Subject: Delivery robot with an arm, 30 a year

Hello,

We run deliveries inside airport terminals and shopping centres. Our present carts wait at lift doors until somebody helps them. We need a wheeled delivery robot with an arm on its deck that calls the lift itself and hands the order over.

It carries 10 kg of meals and parcels in a closed compartment of at least 16 litres. The arm presses buttons 900 to 1,200 mm above the floor, and holds out 2 kg: packets up to 60 mm thick, or a carrier bag. If power fails, the bag must not drop. We have other tools, so please keep an ISO 9409-1-50-4-M6 tool flange.

With the arm folded it must stay within 950 mm long, 550 mm wide and 1,150 mm high, to share a lift with passengers. Two people lift it into a van, so 85 kg at most. It should travel at 1.2 m/s or more, reverse at no more than 0.3 m/s, climb 1 in 12 ramps and cross 10 mm lift sills. Our docks charge at 48 V. A shift is 6 hours at an average of 150 W.

The public will lean on it. With the arm folded it must take a 100 N push anywhere without tipping or damage. A cup of coffee spilt on the deck must not reach the electrics. Touching a person must stop it, and anyone must be able to stop it by hand.

We plan 30 robots a year at about €30,000 each, parts and labour. A small machine shop with two fitters will build them. It has no welder, and no single part may need tooling above €5,000.

Regards,
Operations, indoor deliveries

**Design reasoning**

**What the lift asks of the machine**

Three things set the size: the lift car, the button at 1,200 mm, and 2 kg held out at arm's length. Loaded, I reckon with 93 kg. A 1 in 12 ramp then takes 93 × 9.81 / 12 = 76 N, plus about 18 N of rolling drag. Hub motors of 7 N m on 200 mm wheels give 2 × 7 / 0.1 = 140 N. At 145 rpm they run at 1.5 m/s.

The sill decides the other pair of wheels. They carry about 450 N with cargo. Pushing a 200 mm wheel up 10 mm takes 0.48 of that, 218 N. The drive tyres can pass on about 270 N at a friction of 0.6. A 100 mm castor would need 0.75, or 338 N, and would stick. A 200 mm castor needs room to swing, where the converters and the frame's posts stand. So I use 200 mm omni wheels, which turn on the spot without swinging.

The drive wheels stand under the arm, at the nose. The robot travels tail first, so the folded hand trails and the safety edge, camera and ultrasonic sensors lead. The nose has a scanner, and an edge of its own on the bumper. But the folded arm's camera stands 11 mm further out than that edge and may touch a person first. Even at the 0.3 m/s of reversing, that touch doesn't stop the robot: the arm needs a contact edge there, or a tighter fold.

**Standing firm under a stretched arm**

Soft springs would let the base nod whenever the arm moves. Rigid axles would lift a wheel on uneven floors. Each wheel therefore hangs on a swing arm whose spring holds it against a stop. The drive springs are squeezed 10 mm to 495 N. Through the 85 and 120 mm levers, and with the wheel's own weight, the wheel leaves its stop at about 395 N. With the arm level ahead I estimate 350 N on it. Toward the corner it may reach 410 N, so the base may give a little there.

Tipping over the drive axle: about 66 kg of base at 0.19 m, against 13.7 kg of arm and load 0.42 m beyond it. That is a factor of about 2.2. The 12.5 kg battery lies on the floor plate to help.

With no welder, the frame is flat plate and posts: a 4 mm steel floor, a 5 mm aluminium chassis plate, 4 mm side frames and a 10 mm plate under the arm. All are laser cut and bolted to sawn posts, bars and blocks. A welded tube frame would need fewer screws, but it takes a jig and a trade the shop lacks.

**An arm from two joints**

Reaching a button and holding a bag upright takes free choice of position and angle, so six axes. The links are 280, 240 and 102 mm. For a button at 1,200 mm, 100 mm ahead of the stop button, the first wrist axis stands 409 mm above the shoulder, inside the 520 mm of the two links. At 900 mm the wrist link points down instead.

With both links level, the last link upright and the hand forward, the shoulder needs 9.81 × (4.2 × 0.14 + 2.7 × 0.42 + 3.2 × 0.52 + 1.6 × 0.68 + 2 × 0.78) = 59 N m. Tilting the last link forward brings it to its worst case, 61 N m. A 0.9 N m motor through 101 to 1 at 70% gives 63 N m. The size 20 reducer allows 64 N m as a mean load, but only 52 N m at 2,000 rpm. So the controller moves a loaded arm slowly when it reaches far, and keeps the first wrist axis within 460 mm of the shoulder instead of 520. With the elbow raised that much, the worst case falls to about 55 N m. The 1.3 N m brake holds 131 N m at the output.

One joint size throughout would be the cheapest to make. But the larger bought parts add 0.59 kg to each of three wrist joints, or 9 N m at the shoulder. At full stretch 70 exceeds 63, and even at 460 mm nothing would be left. So there are two sizes, three of each. The small joint needs 9.2 N m at J4 and is rated at 10.

Each joint is a cartridge pushed into its housing: frameless motor, strain wave reducer, crossed roller bearing, brake and two encoder rings. Cases, flanges and shafts are turned. The T-shaped housings are hollow three ways, so they are investment cast in A356, and only their seats, end faces, keyways and screw holes are machined. Keys carry each joint's torque into the next link.

The foot stands 136 mm right of centre. That gives away some stability on that side, and gains the same 136 mm of reach past the flank.

**Holding a bag with the power off**

A two-jaw gripper is simpler, but a bag would hang by friction alone. I choose four fingers and a thumb, driven by worm gear motors that lock themselves: the fingers hook a handle, and one straight finger presses a button. The pads stay parallel up to 68 mm. The thumb presses with 20 N, so at a friction of 0.5 its two faces hold 20 N against the packet's 19.6 N. That is no margin.

**Skins without moulds**

An injection mould for a flank costs far more than €5,000. The seven outer panels are therefore thermoformed in 3 mm ABS and trimmed, with glued bosses for their screws. Hood, bumper, tail valance and the hand's shells and fingers are printed in PA12, where ribs, lugs and pads cost nothing extra. The deck is bent aluminium sheet. It needs an opening for the arm, so a drip tray hangs beneath and sheds spills to both sides, though not yet clear of the electronics.

The lidar must see over the folded elbow, whose top is at 923 mm. Its dome is centred at 993 mm, on a 70 × 30 mm tube at the tail corner. A 100 N push up there bends the tube with 41 N m, about 8 MPa. Below, a bulkhead ties two cross bars together so that the frame can't rack.

**Power, cables and stopping**

A 48 V, 20 Ah pack would hold 960 Wh, only 60 Wh more than a shift takes, and would fall short as it ages. So the pack has 30 Ah, or 1,440 Wh: thirty LiFePO4 cells of 15 Ah, 33 mm thick and 140 mm long, stand in five staggered rows in a case of 260 × 165 mm.

A single stop button on the bumper, 170 mm above the floor, would be out of reach from the tail. So a second one stands 495 mm up on the nose panel, and one on each hood shoulder at about 690 mm. The four stop buttons, both safety edges and the computer watchdog all act on one safety relay, which opens two contactors in series and closes every brake. The arm controller also stops the arm when a joint's motor current rises above what its load explains. Arm power and data run through the hollow joints. The hand and camera cables run outside, where they can be changed without opening a joint, and draw on a 350 mm loop in the body.

**Building and servicing**

The fitters build upward: floor plate, posts, swing arms and wheels, then the chassis plate, whose screws draw the springs down. Battery, bumper and electronics follow, then bin, arm plate, side frames, deck, hood and mast. The arm grows outward from its foot, and each cap closes once the next joint is plugged in. Panels go on last. For service the nose band and the bumper come off, four screws come out from below, and the battery slides out by its handle.

**Check against the brief**

- Size, arm folded: met. About 835 of 950 mm from the tail's safety edge to the wrist camera, 494 of 550 mm wide, 1,015 of 1,150 mm high.
- Mass, 85 kg: to be weighed. My sum of the parts is 81 kg, which leaves 4 kg for guard, gutters, scanner, further contact edges and wider track. With cargo and a full hand that is up to 97 kg, 4% more on ramp and sill than I reckon with.
- Cargo: about 19 litres against 16, met. The 10 kg is in the ramp and sill loads.
- 2 kg held out: to be tested. On estimated masses it holds at low speed for a load at the knuckles, with 55 of 63 N m at the shoulder and 9.2 of 10 at the wrist. Missed for a packet centred more than about 45 mm beyond them, which takes the wrist over its 10 N m. The controller turns J4 slowly there, where its reducer allows 14 N m. It also keeps a loaded arm 60 mm short of full stretch, where the shoulder's spare 2 N m could vanish once the parts are weighed.
- Packets: 60 mm met, within the 68 mm of parallel pads. The 2 kg pinch is to be tested, but 20 N against 19.6 leaves nothing for moving the arm; a bag on hooked fingers is safer. Packets must lie on the fingers, palm up; how to pick them up so has to be worked out.
- Buttons: met, with the first wrist axis 409 or 313 mm above the shoulder, inside 520. Tool flange: met, four M6 on a 50 mm circle. Charging at 48 V: not shown. The contacts sit 25 mm behind the safety edge's front, and fifteen cells in series fill at about 55 V, so I must ask for your docks' layout and voltage. With the power off, the worms and the arm's brakes hold the bag: met, 131 N m against 61 at the shoulder and 61 against 9.2 at the wrist.
- Speed and ramp: met, 1.5 m/s and 140 N against 94 N. Reversing is held to 0.3 m/s by control.
- Sill: to be tested, since it rests on tyre friction, and takes each motor to about 11 N m, above its rating but within its 20 N m peak.
- Six hours at 150 W: met, 900 of 1,440 Wh. Aged to 70%, the pack still holds 1,008 Wh.
- 100 N push: tipping met on a level floor, about 100 N m against roughly 127; on a 1 in 12 ramp a downhill push at the top leaves no margin. Mast and brackets are met: 8 of 170 MPa in the mast and, with the push at a panel's top edge on one bracket alone, 66 of 240 MPa in the tall aluminium ones and about 150 of 235 in the short steel ones. The skins are to be tested. The fingers miss it: 100 N at a joint 35 mm out is 3.5 N m, against the 1 N m peak of their motors. A guard on the deck must cover them, and still let the hand rise out while the fingers open; its shape has to be worked out. With the arm stretched out, the same push toward it could tip the robot. A wider track and a shorter reach near people have to be worked out, within 85 kg and 550 mm.
- Spills: missed. The tray is level, so a film will stay on it. What runs off lands on the chassis plate inside the side frames, only 20 mm from the computer. The tray must slope to gutters that drain beneath the robot; their fall, and their way down past computer and wheels, have to be worked out.
- Stopping: by hand, met, with buttons in reach from nose, tail and both sides. On touch, missed in part: the 320 mm edges cover only the middle of tail and nose, and the flanks and arm have none. How hard the arm presses before its motor current stops it is to be tested. The brakes give 200 N, so from 1.2 m/s the robot rolls about 0.34 m after contact, and 0.54 m down a 1 in 12 ramp. The sensors must slow it first; to be tested. Contact edges must run all round, and above 0.3 m/s a safety-rated scanner must trip the relay before contact; where they fit has to be worked out.
- €30,000: not costed, nor is the tooling for the castings, the skins and the moulded bin against its €5,000, nor are the two fitters' hours for 30 a year. All three have to be worked out before release. Two joint sizes, bolted plate, thermoformed skins and printed parts serve it.

**It can still tip, and run into people**

The model that follows has no finger guard, no sloping tray with gutters, no wider track, no contact edges on corners, flanks and arm, and no safety-rated scanner. Release waits for all of them, and for the shorter reach near people.

design.py (build123d, millimetres) builds the pieces and their assembly, and ends with product, the parts list, where each made piece names the folder of its shop programs. Part 1 of 5:

FILE: design.py
"""Wheeled delivery robot with a six-axis arm and a five-finger hand. The arm end is the nose (+x), the mast end the tail.
It travels mast end first, behind its omni wheels, sensors and safety edge, and backs toward the nose at 0.3 m/s at most."""
import math
from functools import cache
from types import SimpleNamespace as Sizes

from build123d import *

# Body skin. Rows: height, half width at the hood, half width at the deck, nose, tail
FLANK_ROWS = [(44, 221, 221, 356, -416), (120, 230, 230, 360, -420), (200, 234, 234, 363, -423), (280, 235, 235, 364, -424),
              (350, 235, 235, 364, -423), (424, 232, 232, 362, -419), (495, 227, 227, 357, -412), (559, 221, 221, 350, -402)]
BEVEL_ROW = (620, 213, 186, 284, -391)
HOOD_ROWS = [(614, 214, -392), (628, 211, -388), (640, 203, -380), (650, 187, -367), (657, 160, -350), (662, 120, -330), (665, 75, -308), (666, 35, -290)]
NOSE_PLAN, TAIL_PLAN = (72, 11, 6), (48, 6, 4)  # corner reach, bulge of the end, and how far the sides draw in
WAIST = (-230, -90, 70, 170)  # where the sides run straight, blend and run straight again
SKIN = 3
SEAM = 1
NOSE_SEAM, TAIL_SEAM = 210, -310
BAND_LOW, BAND_TOP, BAND_RISE = 245, 323, 5  # heights at the seam; both edges climb toward the nose by this angle
DECK_Z, HOOD_Z, TAIL_LOW = 581, 614, 226
BELT_LINE = [(TAIL_SEAM, 257), (-50, 292), (-40, 305), (188, 345), (NOSE_SEAM, BAND_TOP)]  # between side panel and skirt
SILL_LINE = [(NOSE_SEAM, DECK_Z), (65, DECK_Z), (20, 568), (-99, 568), (-99, HOOD_Z), (TAIL_SEAM, HOOD_Z)]
SILL_RADII = [0, 80, 80, 32, 0, 0]
BELT_RADII = [0, 10, 10, 10, 0]
ARCH_LINE = [(TAIL_SEAM, 222), (-178, 222), (-114, 56), (6, 56), (50, 218), (NOSE_SEAM, BAND_LOW)]
ARCH_RADII = [0, 80, 6, 6, 85, 0]
LINER_Y, LINER_END, LINER_T, LINER_FLANGE = 134, 120, 2.5, 14  # wall of the drive wheel's well
BLISTER_FOOT = ([(-180, 552), (216, 554), (216, 450), (70, 410), (-150, 400)], [20, 12, 12, 150, 70], 219)  # outline, radii, y
BLISTER_TOP = ([(-112, 506), (112, 508), (112, 476), (60, 470), (-100, 470)], [8, 6, 6, 60, 20], 247)
SIDE_SCREWS = [(-271, 524), (194, 510), (-275, 294)]
SKIRT_SCREW = (195, 294)
NOSE_SCREW = (351.5, 138, 449)
BAND_SCREW, BAND_SCREW_TURN = (341, 194, 294), 30
TAIL_SCREWS = [(-413, 138, 449), (-422.5, 80, 294)]
BOSS_D, BOSS_HOLE, BOSS_SHORT, BOSS_LONG, BOSS_SINK = 12, 12.1, 26.5, 36.5, 7
HOOD_FRONT, HOOD_CHEEK, LID_HALF, LID_GAP, LID_LIP, LID_HEEL = -106, -100, 144, 1.5, 604, 621
HOOD_SCREW_X, HOOD_REAR_X, HOOD_REAR_SEAT, HOOD_TAB, HOOD_BLEND = -119, -359, 12, (-215, 596), 5
MAST_LAND = (-275, 645)  # front end and height of the flat that the mast stands in
LID_AXIS, LID_LUG, LID_FOOT, LID_OPEN = (-376, 623), (-352, 612), (-356, 492), 70  # x and z of hinge and actuator pins
LATCH_AT, LATCH_L, LATCH_BOLT, LATCH_STROKE, LATCH_HOLES = (-150, 612), 46, 8, 10, [(-10, -8), (-10, 8)]  # a bolt at each front corner of the lid
DECK_T, DECK_R, TRAY_Z = 2, 9, 547
DECK_LINE = [(-122, LID_LIP - 2), (-122, TRAY_Z), (10, TRAY_Z), (55, DECK_Z), (330, DECK_Z)]  # upper face, from the back wall to the nose
DECK_NOTCH, TRAY_HALF, DECK_HALF = (112, 226, -80), 216, 204
DECK_SCREWS, TRAY_SCREWS, TRAY_CORNER_X = [(283, -137), (283, 0), (283, 137), (72, -169), (72, 169)], [(-106, -65), (-106, 65)], -88
BUMPER_LINE, BUMPER_HALF, BUMPER_TOWER = [(296, 90), (336, 90), (355, 112), (355, 198), (343, 211), (296, 216)], 165, (306, 80)
STOP_BUTTON = (42, 170)
NOSE_STOP, HOOD_STOP = ((358, 0, 495), (1, 0, 0.09)), (-230, 166, 660)  # stop buttons on the nose panel (place and direction) and on each hood shoulder
STOP_PAD = (38, 31)  # flat under a stop button, and the pocket for its nut
NOSE_EDGE = (136, 75)  # height of the bumper's safety edge, and where its lead comes through
RIB_T, RIB_TOP, POWER_SWITCH, RELEASE_SWITCH = 6, 160, (68, 168), (-68, 168)
SCANNER_X, SCANNER_Z, SCANNER_HOLES = 318, 216, [(0, -24), (0, 24)]  # it looks out through the slot over the bumper
VALANCE_LINE, VALANCE_HALF, VALANCE_TOWER = [(-345, 96), (-390, 96), (-412, 135), (-412, 224), (-345, 224)], 188, (-356, 170)
TAIL_CAMERA_Z, SONAR_Y, SONAR_Z, CONTACT_Y, CONTACT_Z = 200, 130, 180, 30, 168
SAFETY_EDGE, SAFETY_EDGE_Z, SAFETY_EDGE_SCREWS, SAFETY_EDGE_LEAD = (320, 15, 28), 144, (-120, 0, 120), 15
FLOOR_SENSOR = (21, 32)  # in from the open back and the sides of bumper and valance

# Mast
MAST_X, MAST_Y, MAST_W, MAST_D, MAST_WALL, MAST_R = -315, -164, 70, 30, 3, 4
MAST_LOW, MAST_TOP, WINDOW_Z = 505, 902, (656, 898)
MAST_GRIP_Z, NUT_PLATE_T, SPINE_W, SPINE_Z = 555, 8, 58, (290, 603)
SPINE_SCREWS = [(x, z) for x in (-18, 18) for z in (305, 460)]
MAST_SCREWS = [(x, MAST_GRIP_Z + z) for x in (-20, 20) for z in (-35, 35)]
HEAD_D, HEAD_LOW, HEAD_TOP, HEAD_RING, LIDAR_Z = 112, 950, 978, 12, 956
LIDAR_HOLES, LIDAR_PLATE_T, LIDAR_PLATE_PCD = (24, 18), 3, 82
LIDAR_FLOOR = LIDAR_Z - LIDAR_PLATE_T

# Threads
CLEAR = {2: 2.4, 2.5: 2.9, 3: 3.4, 4: 4.5, 5: 5.5, 6: 6.6, 8: 9}
CORE = {2: 1.6, 2.5: 2.05, 3: 2.5, 4: 3.3, 5: 4.2, 6: 5, 8: 6.8}

# Wheels
WHEEL_D, WHEEL_Z, DRIVE_X, OMNI_X = 200, 100, 191, -234
TYRE_Y, TYRE_W, RIM_D, HUB_CAP_D, HUB_SCREW_PCD, HONEYCOMB = 185, 60, 144, 100, 128, 26
OMNI_Y, OMNI_HUB_D, OMNI_CAP_D, ROLLERS, ROLLER_PAIRS = 200, 118, 62, ((44, 24), (26, 13)), 6  # rollers: diameter, half length

# Suspension
SWING, SWING_Y, SWING_T, SWING_ANGLE = 120, 132, 12, 6
PIN_D, PIN_SEAT, STOP_Z, STOP_SLOT = 12, 15, 36, 12.6
SPRING_X, SPRING_TOWER, SPRING_BORE, SPRING_SQUEEZE, SEAT_D, SEAT_T, SEAT_H = 85, 70, 19, 10, 28, 3, 11
DRIVE_SPRING = Sizes(wire=4.5, coils=6.5)  # 495 N as fitted: the wheel leaves its stop at 395 N, and the stretched, loaded arm puts 350 N on it
OMNI_SPRING = Sizes(wire=4, coils=6)  # 357 N as fitted: on an uneven floor an omni wheel yields first, and both drive wheels stay down
PIVOT_POST = (40, 30)

# Frame
FLOOR_Z, FLOOR_T, CHASSIS_Z, CHASSIS_T, ARM_PLATE_Z, ARM_PLATE_T = 56, 4, 250, 5, 539, 10
FLOOR_TOP, CHASSIS_TOP, ARM_PLATE_TOP = FLOOR_Z + FLOOR_T, CHASSIS_Z + CHASSIS_T, ARM_PLATE_Z + ARM_PLATE_T
POST_AF = 17
LOWER_POSTS = [(x, y) for x in (272, -322) for y in (100, -100)]
UPPER_POSTS = [(x, y) for x in (98, 256) for y in (118, -118)]
FRAME_Y, FRAME_T, FRAME_TOP, FRAME_ENDS = 194, 4, 612, (-368, 268)
BLOCK, BLOCK_HOLES, BLOCK_SCREW = (15, 40, 30), (8, 31), 22
BLOCKS_LOW, BLOCK_ARM_X, BLOCKS_HIGH = (-310, 230), 252, [(HOOD_SCREW_X, FRAME_TOP), (HOOD_REAR_X, FRAME_TOP), (TRAY_CORNER_X, TRAY_Z - DECK_T)]
BAR, BARS = 20, [(TRAY_SCREWS[0][0], TRAY_Z - DECK_T - 10), (LID_FOOT[0], 460), (LID_FOOT[0], 300)]
BULKHEAD_T, BULKHEAD_HALF, BULKHEAD_SCREWS = 2, 120, (-105, 0, 105)
BRACKET_T, BRACKET_FOOT, BRACKET_HOLES = 4, 36, [(-19, 0), (-29, 0)]
SHORT_BRACKET_W, TALL_BRACKET_T, TALL_BRACKET_DEPTH, TALL_BRACKET_HOLES = 20, 10, 18, [(-8, 0), (-28, 0)]
SKIRT_FOOT_X, SKIRT_FOOT_Y, SKIRT_FOOT_SCREW = -54, (168, 230), (22, 180)
BIN_X, BIN_HALF, BIN_TOP, BIN_WALL = (-340, -128), 144, 600, 4
BIN_SCREWS = [(x, y) for x in (-300, -168) for y in (-60, 60)]
CABLE_HOLES, GROMMET_D, CLAMP_H = [(-60, -15), (140, 20), (290, 40), (-372, 25)], 30, 13
MOTOR_CLAMP_AT, ARM_CLAMP_AT, ARM_GUIDE_AT = (140, 94), (80, 24), (78, -116)
DECK_STANDOFF = DECK_Z - DECK_T - ARM_PLATE_TOP
DRIP_Z, DRIP_T, DRIP_R, DRIP_HALF, DRIP_FRONT = ARM_PLATE_Z - DECK_STANDOFF, 1, 2, 190, 236
DRIP_LINE = [(BARS[0][0] - BAR / 2, BARS[0][1] + 8), (BARS[0][0] - BAR / 2, DRIP_Z), (DRIP_FRONT, DRIP_Z), (DRIP_FRONT, DRIP_Z + 15)]
DRIP_SCREWS, DRIP_CABLES = [(x, side * y) for x, y in ((215, 135), (80, 60)) for side in (1, -1)], (36, -108)
CAMERA_BAR = 56

# Bought electrics: centre, level, length, width, height, screw, screws, grams
UNITS = {"Battery": ((-20, 0), FLOOR_TOP, 260, 165, 170, 6, 4, 12500),
         "Wheel drive": ((OMNI_X, 0), CHASSIS_Z, 97, 150, 31, 4, 4, 450),
         "Converter 24 V": ((-228, 42), FLOOR_TOP, 74, 74, 32, 4, 2, 290),
         "Converter 12 V": ((-228, -42), FLOOR_TOP, 74, 74, 32, 4, 2, 290),
         "Braking resistor": ((-310, 0), FLOOR_TOP, 30, 110, 24, 4, 2, 180),
         "Computer": ((-22, 105), CHASSIS_TOP, 120, 130, 58, 4, 4, 1600),
         "Router": ((180, 94), CHASSIS_TOP, 84, 74, 25, 4, 2, 180),
         "Arm controller": ((178, -77), CHASSIS_TOP, 100, 110, 40, 4, 4, 550),
         "Contactor": ((-70, -145), CHASSIS_TOP, 44, 42, 58, 4, 2, 200),
         "Safety relay": ((220, 10), CHASSIS_TOP, 72, 23, 90, 4, 2, 190),
         "Main fuse": ((-70, -80), CHASSIS_TOP, 50, 24, 26, 4, 2, 60)}
SLIDE_IN = ("Battery",)  # tapped underneath; it is drawn out toward the nose by its handle once the bumper is off
SECOND_CONTACTOR = (20, -145)
POWER_BOARD, POWER_BOARD_AT, POWER_BOARD_HOLES = (130, 100), (42, -45), [(x, y) for x in (-60, 0, 60) for y in (-45, 45)]
PLUGS = Sizes(charge=(-46, -42), pack=(-17, -42), volts_24=(17, -42), volts_12=(41, -42), drive_bus=(-48, 42), lid=(-30, 42), signals=(-14, 42),
              hand=(14, 41), relay=(36, 42), router=(56, 24), computer=(56, 4))  # no two are of one kind

# Arm
ARM_AT, SHOULDER_H, UPPER_ARM, FOREARM, WRIST_OFFSET, FLANGE_AT = (175, -136), 140, 280, 240, 102, 100
POSE = Sizes(upper=138, fore=0, wrist=-12.5, tilt=24, roll=-6)  # link directions above the nose direction, then J5 and J6
BIG = Sizes(d=94, front=54, branch=56, socket=82, gear=90, pcd=84, screws=12, hat=3, race=15.5, long=29, spline=70, spline_w=7.5, out_pcd=62, out_m=4,
            pitch=50.8, race_bore=54, race_split=76, stator=70, stack=12, winding=5, air=51, rotor=40, ledge=10.5, ledge_tap=6.5, brake=60, lane=36)  # size 20
SMALL = Sizes(d=82, front=50, branch=50, socket=70, gear=70, pcd=64, screws=8, hat=2.4, race=14.1, long=23.5, spline=50, spline_w=6, out_pcd=44, out_m=3,
              pitch=35.6, race_bore=38, race_split=55, stator=50, stack=8, winding=4, air=35, rotor=26, ledge=8, ledge_tap=9, brake=54, lane=32.8)  # size 14
SHOULDER_FRONT, REAR, CAP_T, RING_T, RING_W, WALL, COLLAR, SPIGOT = 68, 50, 2, 3, 7, 6.25, 2, 8.5
LINK_D, LINK_BORE, LINK_FIT, LINK_START, LINK_GRIP, LINK_SCREWS, JOINT_SCREWS = 66, 58, 60, 48, 14, 10, 6
CAP_SEAT, SPLINE_SCREWS = 6.5, 12
JOINT_KEY, JOINT_KEY_PROUD, JOINT_KEY_ANGLES, SOCKET_KEYWAY = (12, 5), 4, (-60, 60), (12.4, 5.03)  # two keys carry each joint's torque, and let it go on one way only
ELBOW_END, ELBOW_D, ELBOW_ROUND = 37, 88, 28
FOOT_D, FOOT_T, FOOT_PCD, FOOT_BOX, PANEL = 130, 8, 112, (54, 68, 61), (60, 38)
FOOT_DOWELS = (90, 180)  # angles from the panel
WINDOW_D, WINDOW_Z0 = 34, -7  # cable way between barrel and branch
# Joint cartridge, measured from its seat in the housing toward the output
CASE_FLANGE, GEAR_Z, STACK_Z, CASE_FLOOR, CASE_END, BRAKE_END, HEAD_END, BOARD_Z = 3, 6, -3, -21, -28, -42, -51.5, -55.5
HUB_Z, MOTOR_RING_Z, OUTPUT_RING_Z, TUBE_END, BOARD_T = -30, -42.5, -46, -53, 1.6  # brake hub and code rings each lie against a shoulder
BEARING_BORE, BEARING_D, BEARING_W, PRELOAD = 17, 26, 5, 0.6  # 6803
TUBE_BEARING_D, TUBE_BEARING_W, TUBE_D, TUBE_BORE, BRAKE_PILOT, HEAD_PILOT = 18, 4, 12.5, 10, 28, 36  # 6701
SHAFT_BORE, SHAFT_END, SEAL_D, CAM_BORE, CABLE_TUBE, ENCODER_D, BRAKE_PCD, BOARD_D = 13, 16, 22, 20, 12, 54, 46, 62
BRAKE_FLAT, CAM_FLAT = 7.4, 9.5  # from the axis to the flats that drive brake hub and wave generator
RATIO, LEAD_AT, LEAD_HOLE, BOARD_FLAT, CORE_D = 101, (18, -10.5), 5, 28, 2.2  # the board's flat lets the next joint's plugs pass
JOINT_PLUGS = Sizes(shaft_power=(-23, 0), shaft_signal=(14.5, -1), branch_power=(-3, 14.5), branch_signal=(15, -19.5), motor=(0, -19.8), brake=(-1, 26), encoder=(-20, 11))

# Tool: flange ISO 9409-1-50-4-M6, adapter, camera and hand
TOOL_D, TOOL_PCD, TOOL_PILOT, ADAPTER_D, ADAPTER_T, ADAPTER_BOSS, CLAMP_T, CLAMP_PCD, WRIST_D, WRIST_T = 80, 50, 31.5, 76, 20, 38, 21, 62, 54, 20
CAMERA, CAMERA_AT, CAMERA_TURN, CAMERA_HOLES = (90, 25, 25), (102, 50), 18, 45
PALM_ROWS = [(0, -24, 24, 25, 21), (16, -24, 29, 28, 18), (36, -23, 27, 36, 14), (58, -21, 14, 41, 10), (89, -19, 10, 41, 8)]  # z, back, palm, half width, radius
PALM_SPLIT, KNUCKLE, FINGER_Y = -13, (-3, 98), (-32, -12, 8, 28)
# Digits: width, thickness, length of the tip, range and pose; gear motor, its hollow output and square key; radius and angle of the link's fixed pin and of its pin in the tip
FINGER = Sizes(w=14.6, t=15, tip=34, span=(0, 85), pose=79, motor=(14, 9, 42), hub=9, key=5, root=(5.5, -35), crank=(5.5, 62), torque=0.5, speed=90)
THUMB = Sizes(w=20.6, t=19, tip=27, span=(-40, 55), pose=20, motor=(18, 12, 46), hub=11, key=6, root=(2.5, -70), crank=(6.5, 95), torque=1.2, speed=60)
PHALANX, FORK_CHEEK, FINGER_LINK_T, PIVOT_BORE, PIVOT_BUSH, ANCHOR = 35, 3.35, 1.2, 3.03, (4.5, 6), (32, 8, 2)  # the pivots are bushed or reamed; a steel anchor carries each link's fixed pin
LINK_PIN, CONTROLLER_AT, CONTROLLER_SCREWS = 3, (8, 0, 40), [(6, 12), (-6, 12)]
THUMB_AXIS, THUMB_REACH, THUMB_KNUCKLE, THUMB_SPLAY, SWING_POSE, SWING_SPAN = (21, 24, 22), 40, 54, 20, 12, (0, 95)
COVER_SCREWS = [(-13, 12), (13, 12), (-22, 65), (18, 65)]
OUTER_CABLE, STRAP_AT, COUPLING = 4, 102, (10, -44, -4)  # the hand cable's coupling: diameter and ends
HAND_LEAD, CAMERA_LEAD = (46.5, 135), (43.5, 58)  # radius and angle at which the two cables pass the tool flange


ON = (Align.CENTER, Align.CENTER, Align.MIN)
UNDER = (Align.CENTER, Align.CENTER, Align.MAX)


def polar(r, angle):
    return r * math.cos(math.radians(angle)), r * math.sin(math.radians(angle))


def circle_of(d, count, start=0):
    """Places on a pitch circle."""
    return [polar(d / 2, start + k * 360 / count) for k in range(count)]


def corners(x, y):
    return [(i * x, j * y) for i in (1, -1) for j in (1, -1)]


def outline(points, radii=0, plane=Plane.XY):
    """A polygon with a radius at each corner, as a sketch."""
    radii = radii if isinstance(radii, list) else [radii] * len(points)
    with BuildSketch(plane) as sketch:
        with BuildLine():
            Polyline(*points, close=True)
        make_face()
        for point, r in zip(points, radii):
            if r:
                fillet(sketch.vertices().sort_by_distance((*point, 0))[0], r)
    return sketch.sketch


def section_points(points):
    """Radius and z of each corner of a round piece, from (diameter, z) or (diameter, z, chamfer)."""
    plain, out = [Vector(p[0] / 2, p[1]) for p in points], []
    for k, (p, at) in enumerate(zip(points, plain)):
        sides = (plain[k - 1], plain[(k + 1) % len(plain)])
        out += [at + (side - at).normalized() * p[2] for side in sides] if len(p) > 2 else [at]
    return [(v.X, v.Y) for v in out]


def half_section(points):
    return outline(section_points(points), plane=Plane.XZ)


def turned(profile):
    with BuildPart() as piece:
        revolve(half_section(profile), Axis.Z)
    return piece.part


def sleeve(bore, d, z0, z1, edge=0):
    """Profile of a plain ring, its outer edges broken."""
    broken = (edge,) if edge else ()
    return [(bore, z0), (d, z0, *broken), (d, z1, *broken), (bore, z1)]


def strip(line, t, r, plane):
    """Section of a bent sheet: line is one face, the metal lies to its right; r is the inner radius."""
    points = [Vector(*p) for p in line]
    ways = [(b - a).normalized() for a, b in zip(points, points[1:])]
    rights = [Vector(w.Y, -w.X) for w in ways]
    shifts = [rights[0], *((a + b) / (1 + a.dot(b)) for a, b in zip(rights, rights[1:])), rights[-1]]
    lefts = [a.cross(b).Z > 0 for a, b in zip(ways, ways[1:])]
    near, far = [0, *(r if left else r + t for left in lefts), 0], [0, *(r + t if left else r for left in lefts), 0]
    back = [p + s * t for p, s in zip(points, shifts)]
    return outline([(p.X, p.Y) for p in points + back[::-1]], near + far[::-1], plane)


def block(x0, x1, y0, y1, z0, z1, mode=Mode.ADD):
    """A box between its limits, as a feature of the part that is being built."""
    with Locations(((x0 + x1) / 2, (y0 + y1) / 2, (z0 + z1) / 2)):
        Box(abs(x1 - x0), abs(y1 - y0), abs(z1 - z0), mode=mode)


def facing(origin, direction, x=None):
    """A place whose z axis points along direction."""
    return Plane(origin, x_dir=x, z_dir=direction).location


def radial(d, z, count, start=0):
    """Places round a cylinder, z axis outward."""
    return [facing((x, y, z), (x, y, 0), (0, 0, 1)) for x, y in circle_of(d, count, start)]


def holes(places, d, depth, mode=Mode.SUBTRACT):
    """Holes that run down from each place."""
    with Locations(*places):
        Cylinder(d / 2, depth, align=UNDER, mode=mode)


def drilled(places, d, depth, core=None):
    """Blind holes with the drill's point; with a core they are tapped, and drilled three pitches deeper."""
    core, end = core or d, depth + (3 * (d - core) if core else 0)
    steps = [(d, -depth), (core, -depth)] if core != d else []
    with BuildPart(mode=Mode.PRIVATE) as tool:
        revolve(half_section([(0, 0.5), (d, 0.5), *steps, (core, -end), (0, -end - 0.3 * core)]), Axis.Z)
    with Locations(*places):
        add(tool.part, mode=Mode.SUBTRACT)


def sunk(places, m, depth):
    """Clearance holes for ISO 10642 screws, head flush at each place."""
    head, bore = 2.24 * m, CLEAR[m]
    with BuildPart(mode=Mode.PRIVATE) as tool:
        revolve(half_section([(0, 1), (head + 2, 1), (bore, (bore - head) / 2), (bore, -depth), (0, -depth)]), Axis.Z)
    with Locations(*places):
        add(tool.part, mode=Mode.SUBTRACT)


def plate(shape, t, clear=(), tapped=()):
    """A flat plate with (diameter, places) holes and (thread, places) holes."""
    with BuildPart() as part:
        extrude(shape, amount=t, dir=(0, 0, 1))
        for d, places in (*clear, *tapped):
            holes([(x, y, t) for x, y in places], d, t)
    return part.part


# ---------------------------------------------------------------- body skin

def plan(z, rear, front, nose, tail, wall=0):
    """The body's outline at one height: straight sides, full corners and bulging ends."""
    def end(start, tip, half, corner, crown, taper):
        way, reach = math.copysign(1, tip), min(corner - wall, 0.6 * half)
        crown, taper = crown * half / 235, taper * half / 235
        a, b = Vector(tip - way * (reach + crown), half - taper, z), Vector(tip - way * crown, half - taper - reach, z)
        lean, run = Vector(a.X - start, -1.5 * taper, 0).normalized(), Vector(way * 2 * crown, -b.Y, 0).normalized()
        first = Vector(start, half, z)
        return [[first, first + Vector((a.X - start) / 3, 0, 0), a - lean * abs(a.X - start) / 3, a],
                [a, a + lean * 0.6 * reach, b - run * 0.6 * reach, b]], Vector(tip + way * crown, 0, z)
    (tail_side, tail_corner), tail_tip = end(max(WAIST[0], tail + 110), tail, rear, *TAIL_PLAN)
    (nose_side, nose_corner), nose_tip = end(min(WAIST[3], nose - 110), nose, front, *NOSE_PLAN)
    left = [tail_corner[::-1], tail_side[::-1], [tail_side[0], Vector(WAIST[1], rear, z)],
            [Vector(WAIST[1], rear, z), Vector(-30, rear, z), Vector(10, front, z), Vector(WAIST[2], front, z)],
            [Vector(WAIST[2], front, z), nose_side[0]], nose_side, nose_corner]
    over = lambda v: Vector(v.X, -v.Y, v.Z)
    spans = [*left, [nose_corner[-1], nose_tip, over(nose_corner[-1])], *([over(v) for v in span[::-1]] for span in left[::-1]),
             [over(tail_corner[-1]), tail_tip, tail_corner[-1]]]
    return Face(Wire([Edge.make_bezier(*span) for span in spans]))


@cache
def hull(wall=0):
    """The smooth body from the skirts to the hood; with a wall, the room inside it."""
    inset = lambda row, w, lift=0: (row[0] + lift, row[1] - w, row[2] - w, row[3] - w, row[4] + w, w)
    z, rear, front, nose, tail = BEVEL_ROW
    knee = inset(FLANK_ROWS[-1], wall, -0.45 * wall)
    with BuildPart() as body:
        loft([*(plan(*inset(row, wall)) for row in FLANK_ROWS[:-1]), plan(*knee)])
        loft([plan(*knee), plan(z, rear - wall, front - 1.15 * wall, nose - 1.5 * wall, tail + wall, 0.8 * wall)], ruled=True)
    return body.part


@cache
def flank(wall=0):
    """The hull with the blister on its right side."""
    def level(points, radii, y, inset):
        middle = sum((Vector(*p) for p in points), Vector()) / len(points)
        drawn_in = [(x - math.copysign(0.3 * inset, x - middle.X), z - math.copysign(0.3 * inset, z - middle.Y)) for x, z in points]
        return outline(drawn_in, radii, Plane.XZ.offset(y - inset))
    with BuildPart() as body:
        loft([level(*BLISTER_FOOT, wall), level(*BLISTER_TOP, wall)], ruled=True)
        add(hull(wall))
    return body.part


def side_panel_outline():
    low = [(x, z + SEAM / 2) for x, z in BELT_LINE]
    points = [(min(max(x, TAIL_SEAM + SEAM / 2), NOSE_SEAM - SEAM / 2), min(z, HOOD_Z - SEAM / 2)) for x, z in low + SILL_LINE]
    return outline(points, BELT_RADII + SILL_RADII, Plane.XZ)


def skirt_outline():
    top = [(x, z - SEAM / 2) for x, z in BELT_LINE[::-1]]
    points = [(min(max(x, TAIL_SEAM + SEAM / 2), NOSE_SEAM - SEAM / 2), z) for x, z in ARCH_LINE + top]
    return outline(points, ARCH_RADII + BELT_RADII, Plane.XZ)


def side_skin(body, shape, screws):
    with BuildPart() as panel:
        extrude(shape, amount=300, dir=(0, -1, 0))
        add(body(), mode=Mode.INTERSECT)
        add(body(SKIN), mode=Mode.SUBTRACT)
        holes([facing((x, -260, z), (0, -1, 0)) for x, z in screws], BOSS_HOLE, 80)
    return panel.part


@cache
def make_side_panel_right():
    return side_skin(flank, side_panel_outline(), SIDE_SCREWS)


def make_side_panel_left():
    with BuildPart() as panel:
        add(mirror(make_side_panel_right(), Plane.XZ, mode=Mode.PRIVATE))
    return panel.part


@cache
def make_skirt_right():
    return side_skin(hull, skirt_outline(), [SKIRT_SCREW])


def make_skirt_left():
    with BuildPart() as skirt:
        add(mirror(make_skirt_right(), Plane.XZ, mode=Mode.PRIVATE))
    return skirt.part


@cache
def make_arch_liner_right():
    """The wall behind the drive wheel, glued into the skirt by its flange."""
    foot, (x0, z0), (x1, z1) = ARCH_LINE[3:]
    line = [(LINER_END, z0 + (z1 - z0) * (LINER_END - x0) / (x1 - x0)), (x0, z0), foot]
    wall = lambda t: strip(line, t, ARCH_RADII[4], Plane.XZ.offset(LINER_Y))
    with BuildPart() as room:
        add(hull(SKIN + LINER_T))
        extrude(wall(LINER_T), amount=120, both=True, mode=Mode.SUBTRACT)
    with BuildPart() as liner:
        extrude(wall(LINER_FLANGE), amount=120, dir=(0, -1, 0))
        add(hull(SKIN + 0.1), mode=Mode.INTERSECT)
        add(room.part, mode=Mode.SUBTRACT)
    return liner.part


def make_arch_liner_left():
    with BuildPart() as liner:
        add(mirror(make_arch_liner_right(), Plane.XZ, mode=Mode.PRIVATE))
    return liner.part


def end_skin(side_view):
    with BuildPart() as panel:
        extrude(outline(side_view, plane=Plane.XZ), amount=260, both=True)
        add(hull(), mode=Mode.INTERSECT)
        add(hull(SKIN), mode=Mode.SUBTRACT)
    return panel.part


def rising(z):
    """An edge of the nose band, from the seam forward."""
    return [(NOSE_SEAM + SEAM / 2, z), (NOSE_SEAM + SEAM / 2 + 200, z + 200 * math.tan(math.radians(BAND_RISE)))]


def end_screws(*screws):
    """Places of the screws in an end panel, on its outer face."""
    return [facing((x, side * y, z), (x, 0, 0), (0, 0, 1)) for x, y, z in screws for side in (1, -1)]


def band_screws():
    x, y, z = BAND_SCREW
    return [facing((x, side * y, z), (*polar(1, side * BAND_SCREW_TURN), 0), (0, 0, 1)) for side in (1, -1)]


def nose_stop():
    return facing(*NOSE_STOP, (0, 1, 0))


def hood_stop(side):
    x, y, z = HOOD_STOP
    return facing((x, side * y, z), (0, 0, 1), (0, 1, 0))


def stop_seat(place, depth):
    """A flat for a stop button, a little proud of the crowned skin and hollow behind for the nut."""
    holes([place], STOP_PAD[0], depth, Mode.ADD)
    holes([place * Pos(0, 0, -SKIN)], STOP_PAD[1], depth)
    holes([place], 22.5, SKIN)


def make_nose_panel():
    with BuildPart() as panel:
        add(end_skin([*rising(BAND_TOP + SEAM / 2), (410, DECK_Z), (NOSE_SEAM + SEAM / 2, DECK_Z)]))
        holes([at * Pos(0, 0, 15) for at in end_screws(NOSE_SCREW)], BOSS_HOLE, 30)
        stop_seat(nose_stop(), SKIN)
    return panel.part


def make_nose_band():
    with BuildPart() as band:
        add(end_skin([*rising(BAND_LOW), *rising(BAND_TOP - SEAM / 2)[::-1]]))
        holes([at * Pos(0, 0, 15) for at in band_screws()], BOSS_HOLE, 30)
    return band.part


def make_tail_panel():
    front, top = TAIL_SEAM - SEAM / 2, HOOD_Z - SEAM / 2
    with BuildPart() as panel:
        add(end_skin([(-440, TAIL_LOW), (front, TAIL_LOW), (front, top), (-440, top)]))
        holes([at * Pos(0, 0, 15) for at in end_screws(*TAIL_SCREWS)], BOSS_HOLE, 30)
    return panel.part


def boss_profile(length):
    return [(4.5, 0), (BOSS_D, 0, 0.4), (BOSS_D, length, 0.4), (8, length), (8, length - BOSS_SINK), (4.5, length - BOSS_SINK)]


def make_panel_boss(length=BOSS_SHORT):
    return turned(boss_profile(length))


def make_long_panel_boss():
    return make_panel_boss(BOSS_LONG)


@cache
def hood(wall=0):
    """The crowned hood; it runs on past its front face, which is cut later."""
    rows = []
    for k, (z, half, tail) in enumerate(HOOD_ROWS):
        (z0, h0, _), (z1, h1, _) = HOOD_ROWS[max(k - 1, 0)], HOOD_ROWS[min(k + 1, len(HOOD_ROWS) - 1)]
        lean = math.atan2(h0 - h1, z1 - z0)
        inward = wall * math.cos(lean)
        rows.append(plan(z - wall * math.sin(lean) - (0.5 if wall and not k else 0), half - inward, half - inward, 330, tail + inward, inward))
    with BuildPart() as dome:
        loft(rows)
    return dome.part


def hood_front(back=0):
    """All that lies ahead of the hood's front face."""
    half = [(HOOD_FRONT - back, LID_HALF + LID_GAP), (HOOD_CHEEK - back, 214), (HOOD_CHEEK - back, 260), (400, 260)]
    return outline([*half, *((x, -y) for x, y in half[::-1])], plane=Plane.XY.offset(500))


def hood_slice(y0, y1, low):
    """A strip of the hood, its front edge blended."""
    with BuildPart() as piece:
        block(-400, 0, y0, y1, low, 700)
        add(hood(), mode=Mode.INTERSECT)
        extrude(hood_front(), amount=200, dir=(0, 0, 1), mode=Mode.SUBTRACT)
        fillet(piece.faces().filter_by(GeomType.PLANE).sort_by(Axis.X)[-1].edges().filter_by(Axis.Z, reverse=True).sort_by(Axis.Z)[1:], HOOD_BLEND)
    return piece.part


def make_lid():
    (hx, hz), (lx, lz), (bx, bz) = LID_AXIS, LID_LUG, LATCH_AT
    with BuildPart() as room:
        add(hood(SKIN))
        extrude(hood_front(SKIN), amount=200, dir=(0, 0, 1), mode=Mode.SUBTRACT)
        for side in (1, -1):  # hinge knuckles and side ribs
            block(-400, hx + 12, side * (LID_HALF - 12), side * 220, 600, 700, Mode.SUBTRACT)
            block(-400, 0, side * (LID_HALF - SKIN), side * 220, 644, 700, Mode.SUBTRACT)
        for y in (-7, 7):  # fork for the actuator, and ribs ahead of it
            block(hx + 14, -130, y - 2, y + 2, 646, 700, Mode.SUBTRACT)
    with BuildPart() as lid:
        add(hood_slice(-LID_HALF, LID_HALF, LID_HEEL))
        add(room.part, mode=Mode.SUBTRACT)
        block(HOOD_FRONT - SKIN, HOOD_FRONT, -LID_HALF, LID_HALF, LID_LIP, LID_HEEL + 2)
        block(DECK_LINE[0][0] - DECK_T, HOOD_FRONT, -LID_HALF, LID_HALF, LID_LIP, LID_LIP + SKIN)
        for side in (1, -1):
            holes([facing((hx, side * LID_HALF, hz), (0, side, 0))], 11, 12, Mode.ADD)
            holes([facing((hx, side * LID_HALF, hz), (0, side, 0))], 4.4, 13)
            extrude(outline([(bx - 10, bz - 10), (bx + 10, bz - 10), (bx + 18, 657), (bx - 18, 657)], [6, 6, 0, 0], Plane.XZ.offset(-side * LID_HALF)), amount=6, dir=(0, -side, 0))  # eye for the latch
            holes([facing((bx, side * LID_HALF, bz), (0, side, 0))], LATCH_BOLT + 1, 6)
        for y in (-9, 5):
            extrude(outline([(lx - 6, lz - 5), (lx + 6, lz - 5), (lx + 20, 648), (lx - 6, 648)], [4.5, 4.5, 0, 0], Plane.XZ.offset(-y)), amount=4, dir=(0, 1, 0))
        holes([facing((lx, 10, lz), (0, 1, 0))], 4, 20)
    return lid.part


@cache
def make_hood_shoulder_left():
    inner, (hx, hz), (tx, tz) = LID_HALF + LID_GAP, LID_AXIS, HOOD_TAB
    screws, rear = [(HOOD_SCREW_X, FRAME_Y - y) for y in BLOCK_HOLES], outer_screws(HOOD_REAR_X)[0]
    with BuildPart() as room:
        add(hood(SKIN))
        extrude(hood_front(SKIN), amount=200, dir=(0, 0, 1), mode=Mode.SUBTRACT)
        block(-400, hx + 10, 0, inner + 14, 600, 700, Mode.SUBTRACT)  # hinge lug
        block(-400, 0, 0, inner + SKIN, 640, 700, Mode.SUBTRACT)
        block(HOOD_SCREW_X - 9, 0, 0, FRAME_Y + 2, 600, 700, Mode.SUBTRACT)  # screw pad
        block(tx - 12, tx + 12, FRAME_Y + FRAME_T, 230, 600, 700, Mode.SUBTRACT)
        holes([(*rear, 700)], 15, 100)
    with BuildPart() as shoulder:
        add(hood_slice(inner, 230, HOOD_Z + SEAM / 2))
        add(room.part, mode=Mode.SUBTRACT)
        block(HOOD_SCREW_X - 9, HOOD_FRONT - 1, inner, FRAME_Y, FRAME_TOP, HOOD_Z + 2)
        block(tx - 12, tx + 12, FRAME_Y + FRAME_T, FRAME_Y + FRAME_T + 4, tz - 8, HOOD_Z + 2)
        cheek = [(DECK_LINE[0][0], inner), (HOOD_FRONT, inner), (HOOD_CHEEK - 0.4, 209), (HOOD_CHEEK - 2.9, 209), (HOOD_FRONT - 2.5, inner + SKIN), (DECK_LINE[0][0], inner + SKIN)]
        extrude(outline(cheek, plane=Plane.XY.offset(TRAY_Z + 0.5)), amount=HOOD_Z + 1.5 - TRAY_Z, dir=(0, 0, 1))
        holes([(*rear, FRAME_TOP + 4)], 15, 4, Mode.ADD)
        holes([(x, y, 700) for x, y in (*screws, rear)], CLEAR[5], 700 - FRAME_TOP)
        holes([(*rear, 700)], 9.5, 700 - FRAME_TOP - HOOD_REAR_SEAT)
        holes([(x, y, 700) for x, y in screws], 9.5, 700 - FRAME_TOP - 22)
        holes([facing((tx, FRAME_Y + FRAME_T + 4, tz), (0, 1, 0))], CLEAR[4], 4)
        stop_seat(hood_stop(1), 12)
        holes([facing((hx, inner, hz), (0, -1, 0))], 4, 11)
    return shoulder.part


def make_hood_shoulder_right():
    x, z = MAST_LAND
    with BuildPart() as land:
        block(-400, x + SKIN, -LID_HALF - LID_GAP - 1, -230, z - SKIN, 700)
        add(hood(1), mode=Mode.INTERSECT)
        holes([(*outer_screws(HOOD_REAR_X)[1], 700)], 12, 100)
    with BuildPart() as shoulder:
        add(mirror(make_hood_shoulder_left(), Plane.XZ, mode=Mode.PRIVATE))
        add(land.part)
        block(-400, x, 0, -230, z, 700, Mode.SUBTRACT)
        with BuildSketch(Plane.XY.offset(600)), Locations((MAST_X, MAST_Y)):
            RectangleRounded(MAST_W + 1.5, MAST_D + 1.5, MAST_R + 0.5)
        extrude(amount=100, mode=Mode.SUBTRACT)
    return shoulder.part


def deck_front():
    """Plan of the deck's front, one millimetre inside the nose panel."""
    k = (DECK_Z - FLANK_ROWS[-1][0]) / (BEVEL_ROW[0] - FLANK_ROWS[-1][0])
    nose = FLANK_ROWS[-1][3] + k * (BEVEL_ROW[3] - FLANK_ROWS[-1][3]) - 2 * SKIN
    return plan(500, DECK_HALF, DECK_HALF, nose, -400)


def make_deck():
    back, (n0, n1, ny) = DECK_LINE[0][0], DECK_NOTCH
    step = DECK_LINE[2][0] - 8
    with BuildPart() as shape:
        extrude(deck_front(), amount=120, dir=(0, 0, 1))
        block(-420, step, -230, 230, 500, 620, Mode.SUBTRACT)
        block(HOOD_SCREW_X + 11, step, -TRAY_HALF, TRAY_HALF, 500, 620)
        block(back - 5, HOOD_SCREW_X + 11, -LID_HALF, LID_HALF, 500, 620)
        extrude(outline([(n0, -230), (n1, -230), (n1, ny), (n0, ny)], [0, 0, 20, 20], Plane.XY.offset(500)), amount=120, dir=(0, 0, 1), mode=Mode.SUBTRACT)
    with BuildPart() as deck:
        extrude(strip(DECK_LINE, DECK_T, DECK_R, Plane.XZ), amount=230, both=True)
        add(shape.part, mode=Mode.INTERSECT)
        holes([(x, y, 600) for x, y in DECK_SCREWS + TRAY_SCREWS], CLEAR[4], 70)
        holes([(x, y, 600) for x, y in outer_screws(TRAY_CORNER_X)], CLEAR[5], 70)
    return deck.part


def floor_sensors(line, half):
    back, low = line[0]
    return [facing((back + math.copysign(FLOOR_SENSOR[0], back), side * (half - FLOOR_SENSOR[1]), low), (0, 0, -1)) for side in (1, -1)]


def end_box(line, half, radius, tower, post):
    """A shell that is open toward the wheels and hangs from the chassis plate on two towers; two ribs take a knock straight to the frame's posts."""
    way, low, high = math.copysign(1, line[0][0]), min(z for _, z in line), max(z for _, z in line)
    back, tip = line[0][0], max((x for x, _ in line), key=abs)
    def solid(wall):
        with BuildPart() as body:
            side = outline([(back - way * 20, line[0][1]), *line[1:-1], (back - way * 20, line[-1][1])], plane=Plane.XZ)
            extrude(offset(side, -wall, kind=Kind.INTERSECTION, mode=Mode.PRIVATE) if wall else side, amount=half, both=True)
            start, end = back - way * wall, tip - way * wall
            extrude(outline([(start, wall - half), (end, wall - half), (end, half - wall), (start, half - wall)], [0, radius - wall, radius - wall, 0]), amount=300, dir=(0, 0, 1), mode=Mode.INTERSECT)
        return body.part
    with BuildPart() as room:
        add(solid(SKIN))
        for side in (1, -1):
            block(back - way * 30, tip, side * post[1] - RIB_T / 2, side * post[1] + RIB_T / 2, low, RIB_TOP, Mode.SUBTRACT)
    with BuildPart() as shell:
        add(solid(0))
        add(room.part, mode=Mode.SUBTRACT)
        for side in (1, -1):
            block(post[0] + way * (POST_AF / 2 + 0.5), back + way * SKIN, side * post[1] - RIB_T / 2, side * post[1] + RIB_T / 2, low, RIB_TOP)
        tops = [(tower[0], side * tower[1], CHASSIS_Z) for side in (1, -1)]
        holes(tops, 18, CHASSIS_Z - high + 3.5, Mode.ADD)
        holes(tops, 6, 14)
        holes(floor_sensors(line, half), 18.4, SKIN)
    return shell.part


def make_bumper():
    with BuildPart() as bumper:
        add(end_box(BUMPER_LINE, BUMPER_HALF, 10, BUMPER_TOWER, LOWER_POSTS[0]))
        holes([facing((BUMPER_LINE[2][0] + 1, *STOP_BUTTON), (1, 0, 0))], 22.5, 6)  # IEC 60947-5-1 panel hole, 22 mm
        holes([facing((BUMPER_LINE[2][0] + 1, y, NOSE_EDGE[0]), (1, 0, 0)) for y in (*SAFETY_EDGE_SCREWS, NOSE_EDGE[1])], CLEAR[4], 6)
        block(BUMPER_LINE[0][0], SCANNER_X + 12, -30, 30, SCANNER_Z - 10, SCANNER_Z)  # pad for the scanner
        holes([(SCANNER_X + x, y, SCANNER_Z) for x, y in SCANNER_HOLES], 4, 8)
    return bumper.part


def make_tail_valance():  # sensors, switches and charge contacts
    face = VALANCE_LINE[2][0]
    on_face = lambda y, z, inside=0: facing((face + inside, y, z), (-1, 0, 0))
    with BuildPart() as valance:
        add(end_box(VALANCE_LINE, VALANCE_HALF, 25, VALANCE_TOWER, LOWER_POSTS[2]))
        for side in (1, -1):  # posts for the camera's bar
            holes([on_face(side * CAMERA_BAR, TAIL_CAMERA_Z, 1)], 10, 27, Mode.ADD)
            holes([facing((face + 28, side * CAMERA_BAR, TAIL_CAMERA_Z), (1, 0, 0))], 4, 9)
        with BuildSketch(Plane.YZ.offset(face - 1)), Locations((0, TAIL_CAMERA_Z)):
            SlotOverall(82, 18)
        extrude(amount=5, mode=Mode.SUBTRACT)
        holes([on_face(side * SONAR_Y, SONAR_Z, -1) for side in (1, -1)], 18.4, 5)
        holes([on_face(side * CONTACT_Y, CONTACT_Z, -1) for side in (1, -1)], CLEAR[6], 5)
        holes([on_face(*POWER_SWITCH, -1), on_face(*RELEASE_SWITCH, -1)], 19.4, 5)
        holes([on_face(y, SAFETY_EDGE_Z, -1) for y in (*SAFETY_EDGE_SCREWS, SAFETY_EDGE_LEAD)], CLEAR[4], 5)
    return valance.part


def make_skirt_foot():
    x, (y0, y1) = SKIRT_FOOT_X, SKIRT_FOOT_Y
    with BuildPart() as foot:
        block(x - 35, x + 35, y0, y1, FLOOR_TOP, FLOOR_TOP + 30)
        block(x - 36, x + 36, y0 - 1, y1 - 25, FLOOR_TOP + 14, FLOOR_TOP + 31, Mode.SUBTRACT)
        add(hull(SKIN + 0.1), mode=Mode.INTERSECT)
        holes([facing((x + dx, SKIRT_FOOT_SCREW[1], FLOOR_TOP), (0, 0, -1)) for dx in (-SKIRT_FOOT_SCREW[0], SKIRT_FOOT_SCREW[0])], 6, 15)
    return foot.part


# ---------------------------------------------------------------- mast

def mast_section(inset=0, z=0):
    with BuildSketch(Plane.XY.offset(z)) as section:
        RectangleRounded(MAST_W - 2 * inset, MAST_D - 2 * inset, max(MAST_R - inset, 1))
    return section.sketch


def neck_screws():
    return [facing((x, MAST_D / 2, MAST_TOP - 12), (0, 1, 0)) for x in (-22, 22)]


def make_mast():
    with BuildPart() as mast:
        extrude(mast_section(0, MAST_LOW), amount=MAST_TOP - MAST_LOW)
        extrude(mast_section(MAST_WALL, MAST_LOW), amount=MAST_TOP - MAST_LOW, mode=Mode.SUBTRACT)
        holes([facing((x, -MAST_D / 2, z), (0, -1, 0)) for x, z in MAST_SCREWS], CLEAR[5], MAST_WALL + 1)
        sunk(neck_screws(), 3, MAST_WALL + 1)
    return mast.part


def make_mast_window():
    with BuildPart() as window:
        with BuildSketch():
            RectangleRounded(MAST_W - 2 * MAST_R, WINDOW_Z[1] - WINDOW_Z[0], 5)
        extrude(amount=2)
    return window.part


def make_mast_spacer():  # runs down the side frame to both rear cross bars
    with BuildPart() as spacer:
        with BuildSketch(), Locations((0, sum(SPINE_Z) / 2)):
            RectangleRounded(SPINE_W, SPINE_Z[1] - SPINE_Z[0], 6)
        extrude(amount=FRAME_Y + MAST_Y - MAST_D / 2)
        holes([(x, z, 20) for x, z in MAST_SCREWS], CLEAR[5], 30)
        holes([(x, z, 20) for x, z in SPINE_SCREWS], 5, 30)
    return spacer.part


def make_mast_nut_plate():  # lies inside the mast
    with BuildPart() as plate:
        with BuildSketch(), Locations((0, MAST_GRIP_Z)):
            RectangleRounded(58, 90, 6)
        extrude(amount=NUT_PLATE_T)
        holes([(x, z, NUT_PLATE_T) for x, z in MAST_SCREWS], 5, NUT_PLATE_T)
    return plate.part


def ring_screws():
    return radial(HEAD_D, HEAD_TOP - 5, 3, 90)


def make_mast_head():
    def level(z, w, d, r):
        with BuildSketch(Plane.XY.offset(z)) as section:
            RectangleRounded(w, d, r)
        return section.sketch
    neck = [(MAST_TOP, MAST_W, MAST_D, MAST_R), (MAST_TOP + 10, 71, 38, 12), (MAST_TOP + 24, 75, 60, 27), (HEAD_LOW - 8, 82, 81, 40)]
    with BuildPart() as head:
        loft([level(*row) for row in neck])
        revolve(half_section([(0, HEAD_LOW - 9), (78, HEAD_LOW - 9), (HEAD_D - 10, HEAD_LOW - 2), (HEAD_D - 4, HEAD_LOW + 3), (HEAD_D, HEAD_TOP - 10), (HEAD_D, HEAD_TOP), (0, HEAD_TOP)]), Axis.Z)
        extrude(mast_section(MAST_WALL + 0.25, MAST_TOP - 24), amount=24)
        holes([(0, 0, HEAD_TOP)], HEAD_D - 8, 10)
        holes([(0, 0, HEAD_TOP)], HEAD_D - 14, HEAD_TOP - LIDAR_FLOOR)
        loft([level(MAST_TOP - 25, 26, 14, 5), level(MAST_TOP + 4, 26, 14, 5), level(LIDAR_Z + 1, 34, 44, 14)], ruled=True, mode=Mode.SUBTRACT)  # cable way
        holes([(x, y, LIDAR_FLOOR) for x, y in corners(*LIDAR_HOLES)], 7, 2.5)
        holes([(x, y, LIDAR_FLOOR) for x, y in circle_of(LIDAR_PLATE_PCD, 4)], 4, 7)
        holes([at * Pos(0, 0, -MAST_WALL) for at in neck_screws()], 4, 10)
        sunk(ring_screws(), 3, 5)
    return head.part


def make_lidar_plate():  # carries the lidar and spreads its heat
    with BuildSketch() as shape:
        Circle(HEAD_D / 2 - 9)
    return plate(shape.sketch, LIDAR_PLATE_T, [(24, [(0, 0)]), (CLEAR[3], corners(*LIDAR_HOLES) + circle_of(LIDAR_PLATE_PCD, 4))])


def head_ring_profile():
    low, top, skirt = HEAD_TOP - 9.5, HEAD_TOP + HEAD_RING, HEAD_D - 8.5
    return [(skirt - 8, low), (skirt, low, 0.5), (skirt, HEAD_TOP), (HEAD_D, HEAD_TOP), (HEAD_D, HEAD_TOP + 2), (76, top), (48, top), (48, top - 3), (74, top - 3), (skirt - 8, HEAD_TOP + 2)]


def make_head_ring():
    with BuildPart() as ring:
        revolve(half_section(head_ring_profile()), Axis.Z)
        holes([at * Pos(0, 0, -4) for at in ring_screws()], 3, 6)
    return ring.part


# ---------------------------------------------------------------- frame and suspension

def pivot_x(wheel_x):
    return wheel_x - math.copysign(SWING, wheel_x)


PIVOT_Y = SWING_Y - 1.2 - PIVOT_POST[1] / 2
PIVOT_POSTS = [(pivot_x(x), side * PIVOT_Y) for x in (DRIVE_X, OMNI_X) for side in (1, -1)]
POST_SCREWS = LOWER_POSTS + [(x + dx, y) for x, y in PIVOT_POSTS for dx in (-11, 11)]
SPRING_SEATS = [(pivot_x(x) + math.copysign(SPRING_X, x), side * (SWING_Y + SWING_T / 2)) for x in (DRIVE_X, OMNI_X) for side in (1, -1)]


MOTOR_CLAMPS = [Pos(MOTOR_CLAMP_AT[0], side * MOTOR_CLAMP_AT[1], FLOOR_TOP) * Rot(0, 0, 180 * (side < 0)) for side in (1, -1)]
ARM_CLAMP, ARM_GUIDE, CLAMP_SCREW = Pos(*ARM_CLAMP_AT, CHASSIS_TOP), Pos(*ARM_GUIDE_AT, ARM_PLATE_TOP), Pos(0, 14, 4)
FOOT = facing((*ARM_AT, ARM_PLATE_TOP), (0, 0, 1), (0, -1, 0))


def unit_screws(name, at=None):
    (x, y), _, length, width, _, m, count, _ = UNITS[name]
    x, y = at or (x, y)
    reach = length / 2 - 20 if name in SLIDE_IN else length / 2 + 1.5 * m
    return [(x + dx, y + dy) for dx, dy in (corners(reach, width / 2 - 12) if count == 4 else [(reach, 0), (-reach, 0)])]


def brackets():
    """For each screw of the end panels: the foot of its bracket, with x outward, and whether it is a tall one."""
    found = []
    for screw in end_screws(NOSE_SCREW, *TAIL_SCREWS) + band_screws():
        root, out = (screw * Pos(0, 0, -BOSS_SHORT)).position, Plane(screw).z_dir
        found.append((facing((root.X, root.Y, CHASSIS_TOP), (0, 0, 1), out), root.Z > 400))
    return found


def xy(place):
    return round(place.position.X, 2), round(place.position.Y, 2)


def bracket_screws(tall):
    return [xy(foot * Pos(x, y)) for foot, kind in brackets() if kind == tall for x, y in (TALL_BRACKET_HOLES if tall else BRACKET_HOLES)]


def block_screws(x):
    return [(x, side * (FRAME_Y - y)) for side in (1, -1) for y in BLOCK_HOLES]


def outer_screws(x):
    return block_screws(x)[::2]


def skirt_foot_screws():
    return [(SKIRT_FOOT_X + dx, y) for dx, y in corners(*SKIRT_FOOT_SCREW)]


def units_on(level, m):
    return [p for name, unit in UNITS.items() if unit[1] == level and unit[5] == m and name not in SLIDE_IN for p in unit_screws(name)]


def floor_holes():
    return dict(clear=[(CLEAR[6], POST_SCREWS), (CLEAR[5], skirt_foot_screws()), *((CLEAR[UNITS[name][5]], unit_screws(name)) for name in SLIDE_IN)],
                tapped=[(4, units_on(FLOOR_TOP, 4) + [xy(place * CLAMP_SCREW) for place in MOTOR_CLAMPS])])


def make_floor_plate():
    half = [(290, 132), (SKIRT_FOOT_X + 38, 132), (SKIRT_FOOT_X + 38, 194), (SKIRT_FOOT_X - 38, 194), (SKIRT_FOOT_X - 38, 132), (-340, 132)]
    return plate(outline(half + [(x, -y) for x, y in half[::-1]], 10), FLOOR_T, **floor_holes())


def power_board_screws():
    return [(POWER_BOARD_AT[0] + x, POWER_BOARD_AT[1] + y) for x, y in POWER_BOARD_HOLES]


def chassis_holes():
    towers = [(x, side * y) for x, y in (BUMPER_TOWER, VALANCE_TOWER) for side in (1, -1)]
    units = units_on(CHASSIS_TOP, 4) + units_on(CHASSIS_Z, 4) + unit_screws("Contactor", SECOND_CONTACTOR)
    return dict(clear=[(CLEAR[6], POST_SCREWS + UPPER_POSTS), (CLEAR[5], towers + bracket_screws(True) + [p for x in BLOCKS_LOW for p in block_screws(x)]), (GROMMET_D, CABLE_HOLES)],
                tapped=[(5, bracket_screws(False) + SPRING_SEATS + BIN_SCREWS), (4, [*units, xy(ARM_CLAMP * CLAMP_SCREW)]), (3, power_board_screws())])


def make_chassis_plate():
    return plate(outline([(332, -200), (332, 200), (-400, 200), (-400, -200)], [25, 25, 20, 20]), CHASSIS_T, **chassis_holes())


def foot_screws():
    return [(ARM_AT[0] + x, ARM_AT[1] + y) for x, y in circle_of(FOOT_PCD, 4, 45)]


def foot_dowels():
    return [Pos(*polar(FOOT_PCD / 2, angle)) for angle in FOOT_DOWELS]

def arm_plate_holes():
    return dict(clear=[(CLEAR[6], UPPER_POSTS), (CLEAR[5], block_screws(BLOCK_ARM_X)), (GROMMET_D, [ARM_AT]), (110, [(177, 40)]), (8, [xy(FOOT * at) for at in foot_dowels()])],
                tapped=[(6, foot_screws()), (4, [*DECK_SCREWS, *DRIP_SCREWS, xy(ARM_GUIDE * CLAMP_SCREW)])])


def make_arm_plate():
    half = FRAME_Y + FRAME_T + 4
    return plate(outline([(62, -half), (296, -half), (296, half), (62, half)], [8, 30, 30, 8]), ARM_PLATE_T, **arm_plate_holes())


def drip_holes():
    return [ARM_AT, DRIP_CABLES, *UPPER_POSTS[:2]]


def make_drip_tray():
    """Hangs under the deck's openings, and sheds what is spilt there to both sides, clear of the electrics."""
    with BuildPart() as tray:
        extrude(strip(DRIP_LINE, DRIP_T, DRIP_R, Plane.XZ), amount=DRIP_HALF, both=True)
        holes([(x, y, DRIP_Z) for x, y in drip_holes()], GROMMET_D, DRIP_T)
        holes([(x, y, DRIP_Z) for x, y in DRIP_SCREWS], CLEAR[4], DRIP_T)
        holes([facing((DRIP_LINE[0][0], y, BARS[0][1]), (1, 0, 0)) for y in BULKHEAD_SCREWS], CLEAR[4], DRIP_T)
    return tray.part


def latch_screws():
    return [(LATCH_AT[0] + along, LATCH_AT[1] + up) for up, along in LATCH_HOLES]


def frame_screws():
    """x and z of the screws that hold a side frame to its blocks and bars."""
    return [*((x, CHASSIS_TOP + BLOCK_SCREW) for x in BLOCKS_LOW), (BLOCK_ARM_X, ARM_PLATE_Z - BLOCK_SCREW), *((x, z - BLOCK_SCREW) for x, z in BLOCKS_HIGH), *BARS]


def frame_holes():
    return dict(clear=[(CLEAR[6], frame_screws()), (CLEAR[5], [(MAST_X + x, z) for x, z in MAST_SCREWS + SPINE_SCREWS]), (CLEAR[4], latch_screws())],
                tapped=[(4, [*SIDE_SCREWS, SKIRT_SCREW, HOOD_TAB])])


def make_side_frame():
    (tail, nose), step, low = FRAME_ENDS, HOOD_SCREW_X + 10, TRAY_Z - DECK_T
    with BuildSketch() as shape:
        add(outline([(tail, CHASSIS_TOP), (nose, CHASSIS_TOP), (nose, ARM_PLATE_Z), (4, ARM_PLATE_Z), (-4, low), (step, low), (step, FRAME_TOP), (tail, FRAME_TOP)], [3, 3, 3, 0, 0, 0, 3, 30]))
        for x0, x1 in ((-275, -150), (-110, 50), (85, 235)):
            add(outline([(x0, 320), (x1, 320), (x1, 485), (x0, 485)], 25), mode=Mode.SUBTRACT)
    return plate(shape.sketch, FRAME_T, **frame_holes())


def make_frame_block():
    x, y, z = BLOCK
    with BuildPart() as piece:
        block(-x / 2, x / 2, -y, 0, 0, z)
        drilled([facing((0, -at, 0), (0, 0, -1)) for at in BLOCK_HOLES], 5, 11, CORE[5])
        drilled([facing((0, 0, BLOCK_SCREW), (0, 1, 0))], 6, 14, CORE[6])
    return piece.part


def bar_taps():
    return [y for _, y in TRAY_SCREWS] + [-14, 14]


def make_cross_bar():
    with BuildPart() as bar:
        Box(BAR, 2 * FRAME_Y, BAR)
        drilled([facing((0, side * FRAME_Y, 0), (0, side, 0)) for side in (1, -1)], 6, 14, CORE[6])
        drilled([(0, y, BAR / 2) for y in bar_taps()], 4, 11, CORE[4])
        drilled([facing((BAR / 2, y, 0), (1, 0, 0)) for y in BULKHEAD_SCREWS], 4, 11, CORE[4])
    return bar.part


def bulkhead_screws():
    return [(y, z) for y in BULKHEAD_SCREWS for _, z in BARS[1:]]


def make_bulkhead():
    """Joins the two rear cross bars, so that a push on the mast can't rack the frame."""
    (_, high), (_, low) = BARS[1:]
    with BuildSketch() as shape, Locations((0, (high + low) / 2)):
        RectangleRounded(2 * BULKHEAD_HALF, high - low + BAR, 6)
        Circle(45, mode=Mode.SUBTRACT)
    return plate(shape.sketch, BULKHEAD_T, [(CLEAR[4], bulkhead_screws())])


def hex_post(length):
    with BuildPart() as post:
        with BuildSketch():
            RegularPolygon(POST_AF / 2, 6, major_radius=False)
        extrude(amount=length)
        drilled([facing((0, 0, 0), (0, 0, -1)), Pos(0, 0, length)], 6, 18, CORE[6])
    return post.part


def make_lower_post():
    return hex_post(CHASSIS_Z - FLOOR_TOP)


def make_pedestal_post():
    return hex_post(ARM_PLATE_Z - CHASSIS_TOP)


def make_pivot_post():
    """Origin on the swing axis, in the outer face."""
    (w, d), low, high = PIVOT_POST, FLOOR_TOP - WHEEL_Z, CHASSIS_Z - WHEEL_Z
    with BuildPart() as post:
        block(-w / 2, w / 2, -d, 0, low, high)
        drilled([facing((x, -d / 2, z), (0, 0, z)) for x in (-11, 11) for z in (low, high)], 6, 18, CORE[6])
        pins = [facing((0, 0, z), (0, 1, 0)) for z in (0, STOP_Z)]  # pivot and stop
        holes(pins, 8, d)
        holes(pins, PIN_D, PIN_SEAT)
    return post.part
